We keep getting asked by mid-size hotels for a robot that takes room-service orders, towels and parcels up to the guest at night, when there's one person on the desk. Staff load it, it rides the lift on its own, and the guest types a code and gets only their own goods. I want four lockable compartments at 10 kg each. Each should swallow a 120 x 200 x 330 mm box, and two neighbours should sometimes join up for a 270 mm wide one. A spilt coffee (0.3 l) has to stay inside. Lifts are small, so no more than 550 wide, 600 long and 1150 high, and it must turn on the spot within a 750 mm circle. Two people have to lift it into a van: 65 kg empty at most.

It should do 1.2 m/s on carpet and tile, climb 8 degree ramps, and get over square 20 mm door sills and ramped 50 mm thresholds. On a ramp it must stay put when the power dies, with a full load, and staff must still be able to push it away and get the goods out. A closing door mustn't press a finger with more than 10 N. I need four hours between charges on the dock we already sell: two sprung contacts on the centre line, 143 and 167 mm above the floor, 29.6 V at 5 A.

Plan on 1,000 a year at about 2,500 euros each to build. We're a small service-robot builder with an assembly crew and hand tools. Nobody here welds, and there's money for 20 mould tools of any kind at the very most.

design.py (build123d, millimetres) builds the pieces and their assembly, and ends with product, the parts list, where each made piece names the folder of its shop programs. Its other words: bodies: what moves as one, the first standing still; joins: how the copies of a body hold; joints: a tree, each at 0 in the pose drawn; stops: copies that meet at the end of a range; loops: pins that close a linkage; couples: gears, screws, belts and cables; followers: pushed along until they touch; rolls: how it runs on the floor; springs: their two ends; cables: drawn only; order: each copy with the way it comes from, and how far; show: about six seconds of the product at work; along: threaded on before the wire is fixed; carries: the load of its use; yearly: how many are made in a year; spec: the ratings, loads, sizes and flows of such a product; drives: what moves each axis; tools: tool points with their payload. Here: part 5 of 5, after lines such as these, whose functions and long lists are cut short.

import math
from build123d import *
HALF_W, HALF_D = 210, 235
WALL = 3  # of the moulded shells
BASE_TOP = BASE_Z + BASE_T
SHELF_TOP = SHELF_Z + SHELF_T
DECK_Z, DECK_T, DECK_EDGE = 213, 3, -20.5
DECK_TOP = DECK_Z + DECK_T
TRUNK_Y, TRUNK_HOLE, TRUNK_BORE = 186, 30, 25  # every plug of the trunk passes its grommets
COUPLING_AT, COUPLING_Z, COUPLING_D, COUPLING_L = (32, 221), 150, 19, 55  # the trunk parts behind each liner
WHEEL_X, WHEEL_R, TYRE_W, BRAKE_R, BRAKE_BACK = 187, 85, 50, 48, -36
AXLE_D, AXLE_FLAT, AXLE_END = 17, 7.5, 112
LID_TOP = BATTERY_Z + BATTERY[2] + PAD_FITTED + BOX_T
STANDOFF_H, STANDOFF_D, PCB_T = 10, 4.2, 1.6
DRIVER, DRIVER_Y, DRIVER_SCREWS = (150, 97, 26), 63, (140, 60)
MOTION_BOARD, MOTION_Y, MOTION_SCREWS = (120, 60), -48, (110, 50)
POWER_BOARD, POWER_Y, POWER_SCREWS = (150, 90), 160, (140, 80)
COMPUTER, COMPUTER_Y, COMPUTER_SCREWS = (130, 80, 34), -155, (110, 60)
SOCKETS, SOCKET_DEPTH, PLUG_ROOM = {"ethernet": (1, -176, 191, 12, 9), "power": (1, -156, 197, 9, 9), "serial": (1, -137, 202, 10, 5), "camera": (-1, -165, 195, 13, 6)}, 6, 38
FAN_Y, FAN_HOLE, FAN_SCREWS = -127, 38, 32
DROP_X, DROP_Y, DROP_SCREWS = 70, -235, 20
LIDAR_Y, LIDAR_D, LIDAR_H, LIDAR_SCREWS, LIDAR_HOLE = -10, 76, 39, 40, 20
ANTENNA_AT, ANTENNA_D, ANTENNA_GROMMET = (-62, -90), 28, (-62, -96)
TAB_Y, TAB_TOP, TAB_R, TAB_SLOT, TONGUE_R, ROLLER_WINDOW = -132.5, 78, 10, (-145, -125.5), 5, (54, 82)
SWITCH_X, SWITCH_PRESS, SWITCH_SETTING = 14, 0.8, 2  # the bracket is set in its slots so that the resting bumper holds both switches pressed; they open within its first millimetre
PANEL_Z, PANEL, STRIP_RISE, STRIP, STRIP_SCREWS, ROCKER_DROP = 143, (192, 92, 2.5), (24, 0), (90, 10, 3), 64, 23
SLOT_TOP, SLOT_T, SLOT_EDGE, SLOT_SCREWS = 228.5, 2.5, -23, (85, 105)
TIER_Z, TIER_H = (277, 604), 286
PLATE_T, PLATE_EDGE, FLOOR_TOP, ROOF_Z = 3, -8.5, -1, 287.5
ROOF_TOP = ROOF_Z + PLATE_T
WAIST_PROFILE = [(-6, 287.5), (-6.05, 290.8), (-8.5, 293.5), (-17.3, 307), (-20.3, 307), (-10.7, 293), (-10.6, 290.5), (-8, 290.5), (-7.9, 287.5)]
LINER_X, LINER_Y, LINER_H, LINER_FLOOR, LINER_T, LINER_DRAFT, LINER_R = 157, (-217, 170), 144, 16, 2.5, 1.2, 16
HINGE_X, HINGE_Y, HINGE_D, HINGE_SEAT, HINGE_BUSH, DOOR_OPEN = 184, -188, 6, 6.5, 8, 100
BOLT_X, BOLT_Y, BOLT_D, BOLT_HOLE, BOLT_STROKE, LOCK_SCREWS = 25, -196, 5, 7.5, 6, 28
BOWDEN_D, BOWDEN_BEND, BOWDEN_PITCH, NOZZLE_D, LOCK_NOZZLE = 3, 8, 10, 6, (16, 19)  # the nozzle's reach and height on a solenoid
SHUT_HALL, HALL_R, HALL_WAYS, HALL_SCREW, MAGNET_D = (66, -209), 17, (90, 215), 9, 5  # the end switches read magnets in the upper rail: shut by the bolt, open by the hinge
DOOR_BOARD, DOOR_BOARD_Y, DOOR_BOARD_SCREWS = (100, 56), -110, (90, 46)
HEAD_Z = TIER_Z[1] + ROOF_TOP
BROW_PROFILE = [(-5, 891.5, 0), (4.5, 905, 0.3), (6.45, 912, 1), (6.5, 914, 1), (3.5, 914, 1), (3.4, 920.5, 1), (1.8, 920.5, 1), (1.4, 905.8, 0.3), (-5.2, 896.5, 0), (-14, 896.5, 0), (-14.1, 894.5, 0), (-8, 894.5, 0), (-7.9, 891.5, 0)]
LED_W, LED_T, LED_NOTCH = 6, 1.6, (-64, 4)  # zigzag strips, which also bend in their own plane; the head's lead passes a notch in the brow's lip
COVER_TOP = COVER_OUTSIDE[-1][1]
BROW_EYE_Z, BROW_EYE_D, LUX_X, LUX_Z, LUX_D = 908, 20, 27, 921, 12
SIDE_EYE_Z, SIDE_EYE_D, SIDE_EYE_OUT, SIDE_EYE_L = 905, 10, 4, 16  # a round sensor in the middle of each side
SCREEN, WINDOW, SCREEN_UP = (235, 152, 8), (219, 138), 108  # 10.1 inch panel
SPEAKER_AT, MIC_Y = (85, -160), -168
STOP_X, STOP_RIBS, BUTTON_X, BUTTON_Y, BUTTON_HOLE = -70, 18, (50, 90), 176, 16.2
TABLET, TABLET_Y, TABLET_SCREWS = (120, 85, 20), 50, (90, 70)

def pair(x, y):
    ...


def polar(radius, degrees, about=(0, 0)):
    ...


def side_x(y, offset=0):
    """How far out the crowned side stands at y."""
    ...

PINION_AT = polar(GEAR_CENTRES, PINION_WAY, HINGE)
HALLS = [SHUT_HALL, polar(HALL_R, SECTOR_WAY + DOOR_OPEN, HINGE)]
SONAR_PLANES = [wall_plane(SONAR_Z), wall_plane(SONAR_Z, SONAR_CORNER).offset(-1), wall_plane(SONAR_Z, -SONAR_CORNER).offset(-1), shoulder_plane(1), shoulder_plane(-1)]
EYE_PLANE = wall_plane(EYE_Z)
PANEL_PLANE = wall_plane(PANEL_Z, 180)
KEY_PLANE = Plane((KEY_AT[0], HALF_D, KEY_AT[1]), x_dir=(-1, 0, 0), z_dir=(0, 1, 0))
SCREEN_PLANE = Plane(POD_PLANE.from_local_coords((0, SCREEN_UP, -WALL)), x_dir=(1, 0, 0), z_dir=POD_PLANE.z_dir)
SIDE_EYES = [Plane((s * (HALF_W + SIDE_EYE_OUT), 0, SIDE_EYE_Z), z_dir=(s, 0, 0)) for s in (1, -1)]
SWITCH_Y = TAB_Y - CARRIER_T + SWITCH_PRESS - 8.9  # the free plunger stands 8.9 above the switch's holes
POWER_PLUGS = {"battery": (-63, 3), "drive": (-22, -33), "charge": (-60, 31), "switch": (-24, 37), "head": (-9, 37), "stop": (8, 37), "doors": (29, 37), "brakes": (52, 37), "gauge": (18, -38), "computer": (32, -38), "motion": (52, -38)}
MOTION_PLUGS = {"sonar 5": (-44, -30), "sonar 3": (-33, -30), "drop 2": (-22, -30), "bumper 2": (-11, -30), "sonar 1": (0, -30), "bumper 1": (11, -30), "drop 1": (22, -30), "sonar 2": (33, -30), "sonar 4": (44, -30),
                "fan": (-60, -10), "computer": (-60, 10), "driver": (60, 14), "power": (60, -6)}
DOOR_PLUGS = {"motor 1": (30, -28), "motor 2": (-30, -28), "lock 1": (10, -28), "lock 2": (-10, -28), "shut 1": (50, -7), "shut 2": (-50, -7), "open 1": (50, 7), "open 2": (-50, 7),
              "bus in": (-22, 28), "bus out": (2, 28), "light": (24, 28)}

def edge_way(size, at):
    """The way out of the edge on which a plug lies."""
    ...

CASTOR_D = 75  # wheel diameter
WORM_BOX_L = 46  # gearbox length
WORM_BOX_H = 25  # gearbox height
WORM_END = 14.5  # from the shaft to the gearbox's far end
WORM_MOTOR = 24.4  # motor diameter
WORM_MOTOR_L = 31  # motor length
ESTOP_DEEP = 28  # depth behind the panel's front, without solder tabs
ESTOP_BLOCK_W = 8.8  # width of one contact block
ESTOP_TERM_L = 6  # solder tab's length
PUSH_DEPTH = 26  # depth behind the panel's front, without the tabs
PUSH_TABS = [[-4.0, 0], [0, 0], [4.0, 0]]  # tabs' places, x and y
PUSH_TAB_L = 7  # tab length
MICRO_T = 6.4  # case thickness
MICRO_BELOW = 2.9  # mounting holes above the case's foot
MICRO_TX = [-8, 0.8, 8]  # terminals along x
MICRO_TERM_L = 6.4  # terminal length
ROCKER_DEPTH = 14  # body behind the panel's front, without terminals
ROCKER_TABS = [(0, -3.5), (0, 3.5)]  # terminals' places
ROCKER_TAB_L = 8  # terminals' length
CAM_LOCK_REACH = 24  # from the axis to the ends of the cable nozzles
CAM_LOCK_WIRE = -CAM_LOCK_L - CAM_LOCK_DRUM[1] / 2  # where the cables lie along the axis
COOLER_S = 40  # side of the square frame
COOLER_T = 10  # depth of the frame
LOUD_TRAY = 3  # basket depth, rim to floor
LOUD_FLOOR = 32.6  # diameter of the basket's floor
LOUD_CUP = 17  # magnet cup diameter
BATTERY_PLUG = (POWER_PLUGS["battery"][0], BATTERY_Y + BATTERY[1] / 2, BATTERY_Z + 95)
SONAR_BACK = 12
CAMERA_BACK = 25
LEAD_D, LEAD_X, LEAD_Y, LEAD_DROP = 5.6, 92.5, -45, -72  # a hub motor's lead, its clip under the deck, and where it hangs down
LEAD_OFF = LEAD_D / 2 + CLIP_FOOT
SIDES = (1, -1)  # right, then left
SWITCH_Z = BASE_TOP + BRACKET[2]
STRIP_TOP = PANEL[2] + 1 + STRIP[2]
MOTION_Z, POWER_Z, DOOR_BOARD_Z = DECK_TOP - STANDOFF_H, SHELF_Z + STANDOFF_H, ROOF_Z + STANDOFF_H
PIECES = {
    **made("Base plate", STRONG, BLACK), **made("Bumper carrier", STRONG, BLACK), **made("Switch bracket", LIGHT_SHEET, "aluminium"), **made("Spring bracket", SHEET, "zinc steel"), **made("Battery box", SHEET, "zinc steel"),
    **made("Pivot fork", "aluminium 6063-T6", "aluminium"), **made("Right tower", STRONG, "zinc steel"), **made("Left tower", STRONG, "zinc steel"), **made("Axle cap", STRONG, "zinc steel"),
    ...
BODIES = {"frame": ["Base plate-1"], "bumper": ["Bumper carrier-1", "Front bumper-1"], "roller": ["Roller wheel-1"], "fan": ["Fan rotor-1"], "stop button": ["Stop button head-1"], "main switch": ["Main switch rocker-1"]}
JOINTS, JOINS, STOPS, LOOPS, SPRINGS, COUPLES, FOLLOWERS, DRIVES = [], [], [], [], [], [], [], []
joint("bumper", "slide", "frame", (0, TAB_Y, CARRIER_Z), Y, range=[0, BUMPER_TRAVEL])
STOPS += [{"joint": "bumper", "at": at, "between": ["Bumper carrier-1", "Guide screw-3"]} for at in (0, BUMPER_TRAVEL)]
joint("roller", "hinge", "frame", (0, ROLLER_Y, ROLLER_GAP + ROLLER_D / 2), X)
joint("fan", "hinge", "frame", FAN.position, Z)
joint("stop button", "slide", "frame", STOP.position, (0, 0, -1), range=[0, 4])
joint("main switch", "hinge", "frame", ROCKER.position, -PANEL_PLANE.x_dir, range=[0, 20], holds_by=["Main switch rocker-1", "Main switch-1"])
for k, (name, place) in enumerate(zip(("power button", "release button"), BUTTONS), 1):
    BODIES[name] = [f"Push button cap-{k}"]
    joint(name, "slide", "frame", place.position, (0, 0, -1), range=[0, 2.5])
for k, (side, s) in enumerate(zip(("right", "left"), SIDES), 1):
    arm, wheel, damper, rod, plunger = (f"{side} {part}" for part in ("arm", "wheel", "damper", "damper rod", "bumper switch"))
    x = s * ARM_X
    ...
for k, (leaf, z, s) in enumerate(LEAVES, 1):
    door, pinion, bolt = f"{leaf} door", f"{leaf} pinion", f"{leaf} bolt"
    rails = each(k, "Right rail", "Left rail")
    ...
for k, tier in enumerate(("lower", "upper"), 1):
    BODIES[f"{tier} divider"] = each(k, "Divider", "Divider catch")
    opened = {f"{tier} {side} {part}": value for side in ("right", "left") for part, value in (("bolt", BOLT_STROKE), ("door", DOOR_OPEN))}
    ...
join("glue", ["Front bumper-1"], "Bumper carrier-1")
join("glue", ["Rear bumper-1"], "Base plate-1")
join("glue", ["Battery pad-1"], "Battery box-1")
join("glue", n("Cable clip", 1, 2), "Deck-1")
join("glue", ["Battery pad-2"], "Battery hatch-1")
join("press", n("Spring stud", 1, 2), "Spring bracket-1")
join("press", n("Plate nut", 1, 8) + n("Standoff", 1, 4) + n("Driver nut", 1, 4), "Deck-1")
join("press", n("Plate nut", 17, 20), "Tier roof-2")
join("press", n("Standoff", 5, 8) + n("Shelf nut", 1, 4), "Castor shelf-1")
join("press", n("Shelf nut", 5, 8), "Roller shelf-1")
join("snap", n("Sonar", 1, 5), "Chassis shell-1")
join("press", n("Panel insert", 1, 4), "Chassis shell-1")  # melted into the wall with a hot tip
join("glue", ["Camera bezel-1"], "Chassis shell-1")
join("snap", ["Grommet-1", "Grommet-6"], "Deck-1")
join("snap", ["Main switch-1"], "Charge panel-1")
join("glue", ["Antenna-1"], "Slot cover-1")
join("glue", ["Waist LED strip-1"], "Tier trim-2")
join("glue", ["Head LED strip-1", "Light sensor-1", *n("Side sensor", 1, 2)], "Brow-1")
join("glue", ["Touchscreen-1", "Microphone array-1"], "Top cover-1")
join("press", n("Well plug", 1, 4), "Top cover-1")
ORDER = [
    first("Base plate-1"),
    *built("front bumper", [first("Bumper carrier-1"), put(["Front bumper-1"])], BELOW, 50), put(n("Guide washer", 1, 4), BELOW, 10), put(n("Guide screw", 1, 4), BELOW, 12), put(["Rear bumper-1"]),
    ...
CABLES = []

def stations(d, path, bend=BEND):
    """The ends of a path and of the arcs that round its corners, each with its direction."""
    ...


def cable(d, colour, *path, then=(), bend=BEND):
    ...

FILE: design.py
def power_plug(name, z=POWER_Z + PCB_T, beside=0):
    x, y = POWER_PLUGS[name]
    return x + beside, POWER_Y + y, z


def edge_plug(size, at, y, z, out, beside=0):
    """The last two points of a lead into a side-entry plug."""
    way = edge_way(size, at)
    return [(at[0] + way[0] * far - way[1] * beside, y + at[1] + way[1] * far + way[0] * beside, z + PCB_T + 2.4) for far in (out, -2)]


def motion_plug(name, out=18, beside=0):
    """The board hangs turned over, its left edge on the right."""
    return [(-x, y, MOTION_Z - z) for x, y, z in edge_plug(MOTION_BOARD, MOTION_PLUGS[name], MOTION_Y, 0, out, -beside)]


def riser(name, z, beside=0):
    """Up from height z, between battery and computer, into a plug at the motion board's front."""
    (x, y, top), end = motion_plug(name, beside=beside)
    return (x, y, z), (x, y, top), end


def socket(name):
    """From a socket of the navigation computer straight out to where its lead may turn."""
    side, y, z = SOCKETS[name][:3]
    return (side * (COMPUTER[0] / 2 - SOCKET_DEPTH), y, z), (side * PLUG_LANE, y, z)


# The couplings carry 16 cores: door bus 6, Ethernet 4, stop button 2, head supply 2, release button 2
BUS, ETHERNET, STOP_LINE, HEAD_SUPPLY, RELEASE_LINE = range(5)
TRUNK_WAYS = (-54, -126, 90, 162, 18)  # where each lies in the bundle


def trunk(k, z, at=(0, TRUNK_Y)):
    return *polar(4, TRUNK_WAYS[k], at), z


def behind(plane, depth, x=0, y=0):
    return plane.from_local_coords((x, y, -depth))


def level(point, z):
    return (*list(point)[:2], z)


# Chassis
DRIVER_SIDE, DRIVER_BACK, DRIVER_Z = DRIVER[0] / 2 - 11, DRIVER_Y + DRIVER[1] / 2, DECK_Z - 15
COMPUTER_BACK, PLUG_LANE = COMPUTER_Y + COMPUTER[1] / 2, COMPUTER[0] / 2 + PLUG_ROOM + 14
BRAKE_LANE, BRAKE_LEAD = 101, WHEEL_R + 36
LANE, CEILING, LOW_LANE, LOOM_Z = 82, DECK_Z - 6, 190, 160  # the leads pass beside the driver, and in front of the battery box
for beside, colour in ((1.8, "red"), (-1.8, "black")):  # 4 mm2
    x, y, z = BATTERY_PLUG
    cable(3.5, colour, (x + beside, y, z), (x + beside, y + 17, z), (x + beside, y + 17, z + 26), level(power_plug("battery", beside=beside), z + 26), power_plug("battery", beside=beside))
    cable(3.5, colour, power_plug("drive", beside=2 * beside), power_plug("drive", DRIVER_Z, 2 * beside), (POWER_PLUGS["drive"][0] + 2 * beside, DRIVER_BACK, DRIVER_Z))
turn = power_plug("gauge", BATTERY_PLUG[2])
cable(2.5, "grey", (turn[0], *BATTERY_PLUG[1:]), turn, power_plug("gauge"))
turn = power_plug("brakes", DRIVER_Z, -6)
cable(3, "grey", (turn[0], DRIVER_BACK, DRIVER_Z), turn, power_plug("brakes", beside=-6))  # the driver's brake outputs
for rise, beside, colour in zip(STRIP_RISE, (2.5, -2.5), ("red", "black")):  # each ends in a ring terminal between the screw's two nuts, which is left out
    start = behind(PANEL_PLANE, 16 - STRIP_TOP, STRIP_SCREWS / 2, rise)
    cable(3, colour, start, start - Vector(0, 14, 0), power_plug("charge", start.Z, beside), power_plug("charge", beside=beside))
for (_, up), beside in zip(ROCKER_TABS, (-2, 2)):  # to the plug's outer pins
    start = behind(PANEL_PLANE, ROCKER_DEPTH + ROCKER_TAB_L - PANEL[2], 0, up - ROCKER_DROP)
    cable(2, "red", start, start - Vector(0, 11 - beside, 0), (0, start.Y - 11 + beside, start.Z + 20), power_plug("switch", start.Z + 20, 2 * beside), power_plug("switch", beside=2 * beside))
turn, (start, out) = power_plug("computer", CEILING), socket("power")
cable(4, "black", start, out, (PLUG_LANE, -60, out[2]), (LANE, -20, out[2]), (LANE, 20, CEILING), (LANE, *turn[1:]), turn, power_plug("computer"))
turn, end = motion_plug("power", LANE - MOTION_BOARD[0] / 2)
cable(4.5, "grey", power_plug("motion"), power_plug("motion", LID_TOP), (20, 108, LID_TOP), (-LANE, 108, LID_TOP), (-LANE, 85, CEILING), (-LANE, 0, CEILING), (-LANE, -30, turn[2]), turn, end)
turn, end = motion_plug("driver", 14)
cable(3.2, "grey", (-DRIVER_SIDE, 25, turn[2]), (turn[0] - 2, 25, turn[2]), turn, end)
cable(3, "grey", *socket("serial"), *motion_plug("computer", PLUG_LANE - MOTION_BOARD[0] / 2))
cable(3.5, "black", (5.5, LIDAR_Y, DECK_TOP), (5.5, LIDAR_Y, LOW_LANE), (5.5, COMPUTER_BACK, LOW_LANE))
cable(2, "black", (*ANTENNA_AT, SLOT_TOP), (*ANTENNA_AT, CEILING - 5), (ANTENNA_AT[0] + 6, COMPUTER_BACK, CEILING - 5))
start, (end, out) = behind(EYE_PLANE, CAMERA_BACK, -14), socket("camera")
cable(3.5, "black", start, (start.X, out[1], start.Z), level(out, LOOM_Z - 15), out, end)
start = behind(SONAR_PLANES[0], SONAR_BACK)
cable(2.5, "grey", start, start + Vector(0, 20, 0), level(start + Vector(0, 20, 0), LOOM_Z), *riser("sonar 1", LOOM_Z))
for beside, colour in ((0.6, "red"), (-0.6, "black")):
    turn, end = motion_plug("fan", 12 + beside, beside)
    start = (beside, FAN_Y + COOLER_S / 2, SHELF_TOP + COOLER_T - 0.6)
    cable(1.2, colour, start, (beside, -92 - beside, start[2]), (turn[0], -92 - beside, start[2]), (turn[0], -92 - beside, turn[2]), turn, end)
for k, side, s in zip((2, 1), ("right", "left"), SIDES):  # the second plug of each pair lies on the right
    lane = s * LEAD_X  # between battery box and tower; the loop by the pivot follows the arm
    axle = stations(LEAD_D, [(lane, -25, WHEEL_R), (lane, 0, WHEEL_R), (s * AXLE_END, 0, WHEEL_R)])[1:]
    cable(LEAD_D, "black", (s * DRIVER_SIDE, DRIVER_Y, DRIVER_Z), (lane, DRIVER_Y, DRIVER_Z), (lane, 30, DRIVER_Z), (lane, 0, DECK_Z - LEAD_OFF), (lane, LEAD_DROP, DECK_Z - LEAD_OFF), (lane, LEAD_DROP, LOOM_Z),
          then=[[f"{side} arm", *mark] for mark in axle])
    lane, plug = s * BRAKE_LANE, power_plug("brakes", LOOM_Z, 2.5 + 3.5 * s)  # the brake's lead, with a loop behind the shock absorber
    brake = stations(3, [(lane, -12, BRAKE_LEAD), (lane, 10, BRAKE_LEAD), (s * (WHEEL_X + BRAKE_BACK), 10, BRAKE_LEAD)])[1:]
    cable(3, "black", level(plug, POWER_Z + PCB_T), plug, (plug[0] / 2 + lane / 4, 118 + 2 * s, LOOM_Z), (lane, 118 + 2 * s, LOOM_Z), (lane, 60, LID_TOP), (lane, -35, LID_TOP), (lane, -35, LOOM_Z),
          then=[[f"{side} arm", *mark] for mark in brake])
    corner, shoulder = SONAR_PLANES[3 - k], SONAR_PLANES[5 - k]
    turn = behind(corner, SONAR_BACK + 10)
    cable(2.5, "grey", behind(corner, SONAR_BACK), turn, (s * 105, turn.Y, LOOM_Z + 8), *riser(f"sonar {k + 1}", LOOM_Z + 8))
    cable(2.5, "grey", behind(shoulder, SONAR_BACK), behind(shoulder, SONAR_BACK + 22), (s * 130, -88, LID_TOP + 5), (s * 80, -88, LID_TOP + 5), *riser(f"sonar {k + 3}", LID_TOP + 5))
    cable(2.5, "grey", (s * DROP_X, DROP_Y - 2, BASE_TOP + 9), (s * DROP_X, DROP_Y - 2, LOOM_Z), *riser(f"drop {k}", LOOM_Z))
    for tag, beside in ((MICRO_TX[0], -1), (MICRO_TX[1], 1)):  # common and make contact
        x, y, z = s * SWITCH_X + tag, SWITCH_Y - MICRO_BELOW - MICRO_TERM_L, SWITCH_Z + MICRO_T / 2
        cable(1.3, "yellow", (x, y, z), (x, y - 5, z), (x, y - 5, TAB_TOP + 10), *riser(f"bumper {k}", TAB_TOP + 10, beside))

# Trunk and door drives
TABLET_FRONT, TABLET_BACK, TABLET_Z, OVERHEAD = TABLET_Y - TABLET[1] / 2, TABLET_Y + TABLET[1] / 2, HEAD_Z + 10, HEAD_Z + 28
BOWDEN_X, BOWDEN_OVER = -9.5, 26  # beside the trunk in the roof's grommet, and over the door board


def door_plug(name, z, out=18, beside=0):
    return edge_plug(DOOR_BOARD, DOOR_PLUGS[name], DOOR_BOARD_Y, z + DOOR_BOARD_Z, out, beside)


def to_coupling(k, z):
    """Through the floor of the tier at z, and with slack into its coupling."""
    return trunk(k, z + 20), trunk(k, z + COUPLING_Z - COUPLING_L - 20, COUPLING_AT), trunk(k, z + COUPLING_Z - COUPLING_L, COUPLING_AT)


def from_coupling(k, z):
    return trunk(k, z + COUPLING_Z + COUPLING_L, COUPLING_AT), trunk(k, z + COUPLING_Z + COUPLING_L + 15, COUPLING_AT), trunk(k, z + ROOF_Z - 15)


low, high = TIER_Z
lower, upper = (z + ROOF_TOP for z in TIER_Z)
for name, beside, k, d, colour in (("doors", 0, BUS, 4.5, "grey"), ("stop", -2.5, STOP_LINE, 3.5, "yellow"), ("stop", 2.5, RELEASE_LINE, 3.5, "orange"), ("head", 0, HEAD_SUPPLY, 4, "black")):
    cable(d, colour, power_plug(name, beside=beside), power_plug(name, 145, beside), trunk(k, 195), *to_coupling(k, low))
start, out = socket("ethernet")
cable(4, "blue", start, out, (PLUG_LANE, -60, out[2]), (LANE, -20, out[2]), (LANE, 150, out[2]), (trunk(ETHERNET, 0)[0], 150, 180), trunk(ETHERNET, 180), *to_coupling(ETHERNET, low))
for k, d, colour in ((ETHERNET, 4, "blue"), (STOP_LINE, 3.5, "yellow"), (RELEASE_LINE, 3.5, "orange"), (HEAD_SUPPLY, 4, "black")):
    cable(d, colour, *from_coupling(k, low), *to_coupling(k, high))
cable(4, "black", *from_coupling(HEAD_SUPPLY, high), trunk(HEAD_SUPPLY, HEAD_Z + 20), (-25, 140, HEAD_Z + 20), (-25, 115, TABLET_Z), (-25, TABLET_BACK, TABLET_Z))
cable(4, "blue", *from_coupling(ETHERNET, high), trunk(ETHERNET, HEAD_Z + 20), (-12, 130, TABLET_Z), (-12, TABLET_BACK, TABLET_Z))
tabs = COVER_TOP - ESTOP_DEEP - ESTOP_TERM_L
first_contact, second_contact = ([(STOP_X + s * ESTOP_BLOCK_W / 2, BUTTON_Y + 6.5, z) for z in (tabs - 13, tabs)] for s in SIDES)
cable(3.5, "yellow", *from_coupling(STOP_LINE, high), trunk(STOP_LINE, OVERHEAD), (-22, TRUNK_Y + 10, OVERHEAD), (-42, TRUNK_Y, tabs - 13), *first_contact)
end = (BUTTON_X[1], BUTTON_Y, COVER_TOP - PUSH_DEPTH - PUSH_TAB_L)
cable(3.5, "orange", *from_coupling(RELEASE_LINE, high), trunk(RELEASE_LINE, OVERHEAD), (28, TRUNK_Y + 14, OVERHEAD), (55, TRUNK_Y + 10, tabs - 13), level(end, tabs - 13), end)
turn, start = door_plug("bus out", high, 16)
cable(3.5, "yellow", start, turn, (second_contact[0][0], -20, tabs - 13), *second_contact)
turn, end = door_plug("bus in", low, 20)
cable(4.5, "grey", *from_coupling(BUS, low), trunk(BUS, lower + 19), (40, 140, lower + 19), (turn[0], -10, lower + 19), turn, end)
(x, _, z), start = door_plug("bus out", low)
cable(4.5, "grey", start, (x, 100, z), trunk(BUS, z), *to_coupling(BUS, high))
turn, end = door_plug("bus in", high, 20)
cable(4.5, "grey", *from_coupling(BUS, high), trunk(BUS, upper + 23), (20, 110, upper + 23), (turn[0], -10, upper + 23), turn, end)
for z in TIER_Z:
    roof = z + ROOF_TOP
    for k, s in enumerate(SIDES, 1):
        tip = s * (PINION_AT[0] + WORM_END - WORM_BOX_L - WORM_MOTOR_L - 8)
        for way, colour in ((1, "red"), (-1, "black")):
            start = (tip, PINION_AT[1] + way * 0.33 * WORM_MOTOR, roof + WORM_BOX_H / 2)
            cable(1.5, colour, start, (tip - s * 12, *start[1:]), *door_plug(f"motor {k}", z, 18, s * way))
        cable(3, "grey", (s * BOLT_X, BOLT_Y + 9, roof + 11), (s * BOLT_X, BOLT_Y + 20, roof + 11), *door_plug(f"lock {k}", z, 14))  # coil and bolt switch
        x, y, over = s * BOLT_X, TRUNK_Y - s * BOWDEN_D, roof + BOWDEN_OVER  # the key's Bowden cable
        end = Vector(0, 0, z) + KEY_PLANE.from_local_coords((-s * BOWDEN_PITCH / 2, CAM_LOCK_REACH, CAM_LOCK_WIRE))
        cable(BOWDEN_D, "black", (x, BOLT_Y + LOCK_NOZZLE[0], roof + LOCK_NOZZLE[1]), (x, -170, roof + LOCK_NOZZLE[1]), (x, -140, over), (BOWDEN_X + s * BOWDEN_PITCH / 2, 120, over), (BOWDEN_X, y, over), (BOWDEN_X, y, roof - 25),
              end + Vector(0, 0, 20), end, bend=BOWDEN_BEND)
        shut, opened = ([(s * x, y, roof + 1.5) for x, y in (polar(HALL_SCREW + far, way, at) for far in (4, 13))] for at, way in zip(HALLS, HALL_WAYS))
        cable(2.2, "grey", shut[0], (shut[0][0], -160, roof + 1.5), *door_plug(f"shut {k}", z, 16))
        cable(2.2, "grey", *opened, (s * 75, *opened[1][1:]), (s * 75, -160, roof + 1.5), *door_plug(f"open {k}", z, 25))
turn, end = door_plug("light", low)
z = low + WAIST_PROFILE[4][1] - LED_T
cable(2.2, "white", (side_x(turn[1], -24), turn[1], z - 0.5), (160, turn[1], z - 2), (120, *turn[1:]), turn, end)
turn, end = door_plug("light", high)
z = BROW_PROFILE[5][1] - 1.5
cable(2.2, "white", (side_x(LED_NOTCH[0], 3.5), LED_NOTCH[0], z), (190, LED_NOTCH[0], z), (150, *turn[1:]), turn, end)

# Head
turn = behind(SCREEN_PLANE, SCREEN[2] + 20, 85, 20)
cable(4, "black", behind(SCREEN_PLANE, SCREEN[2], 85, 20), turn, level(turn, TABLET_Z), (TABLET[0] / 2, turn.Y, TABLET_Z))


def to_tablet(x):
    return (x, -40, OVERHEAD), (x, -12, TABLET_Z), (x, TABLET_FRONT, TABLET_Z)


cable(3, "black", (0, MIC_Y, COVER_TOP - WALL - 6), (0, MIC_Y, OVERHEAD), *to_tablet(10))
cable(3, "black", (-6, 18 - HALF_D, BROW_EYE_Z), (-6, -200, BROW_EYE_Z), (-6, -170, OVERHEAD), *to_tablet(-6))
cable(2.2, "grey", (LUX_X, 8 - HALF_D, LUX_Z), (LUX_X, -218, LUX_Z), (LUX_X, -200, OVERHEAD), *to_tablet(LUX_X))
for way, colour in ((1, "red"), (-1, "black")):
    for x, y in pair(*SPEAKER_AT):
        start = (x + way * LOUD_CUP / 10, y + (LOUD_FLOOR + LOUD_CUP) / 4, COVER_TOP - WALL - LOUD_TRAY - 1.3)
        cable(1.3, colour, start, level(start, OVERHEAD), *to_tablet(x / 2 + way))
    start = (BUTTON_X[0] + way * PUSH_TABS[2][0], BUTTON_Y, COVER_TOP - PUSH_DEPTH - PUSH_TAB_L)  # the power button
    cable(1.3, colour, start, level(start, TABLET_Z), (35 + way, 120, TABLET_Z), (35 + way, TABLET_BACK, TABLET_Z))
for x, y, z in (plane.origin - plane.z_dir * SIDE_EYE_L for plane in SIDE_EYES):
    cable(2.2, "grey", (x, y, z), (x / 2, y, z), (math.copysign(80, x), 30, z), (math.copysign(TABLET[0] / 2, x), 30, z))

RUN = 600
CASTOR_RUN = round(360 * RUN / (math.pi * CASTOR_D))


def serve(which):
    """One tier is worked at a time: its bolts lift, both leaves open and shut, and the bolts drop."""
    moves = (("bolt", BOLT_STROKE, 0.1), ("door", DOOR_OPEN, 1.2), ("door", 0, 1.2), ("bolt", 0, 0.1))
    return [{"move": {f"{which} {side} {part}": to for side in ("right", "left")}, "seconds": seconds} for part, to, seconds in moves]

product = {
    "name": "Hotel delivery robot with four lockable compartments",
    "yearly": 1000,
    "pieces": PIECES, "bodies": BODIES, "joins": JOINS, "joints": JOINTS, "stops": STOPS, "loops": LOOPS, "couples": COUPLES, "followers": FOLLOWERS, "springs": SPRINGS, "drives": DRIVES,
    "rolls": {"along": [0, -1, 0], "wheels": [["right wheel", "Tyre-1"], ["left wheel", "Tyre-2"], ["rear right castor", "Castor wheel-1"], ["rear left castor", "Castor wheel-2"]]},
    "tools": [{"on": f"Liner half-{2 * k + 1}", "at": [x, y, z + FLOOR_TOP + LINER_FLOOR + LINER_T], "payload_kg": 10} for k, z in enumerate(TIER_Z) for x, y in pair(LINER_X / 2, sum(LINER_Y) / 2)],
    "carries": [{"on": [f"Liner half-{k}"], "newtons": 200} for k in (1, 3)],
    "cables": CABLES,
    "order": ORDER,
    "show": [
        {"move": {"front right swivel": -90, "front left swivel": -90}, "seconds": 0.5},
        {"move": {"roll": RUN, "front right castor": CASTOR_RUN, "front left castor": CASTOR_RUN}, "seconds": 2},
        *serve("upper"), *serve("lower"),
    ],
    "spec": {"size": [490, 540, 1020], "grams": 55000, "volts": 25.6, "watts": 480},  # 1.2 m/s, slopes of 8 degrees, square sills to 20; an obstacle of 50 must be ramped, as the bumper stands at 30
}
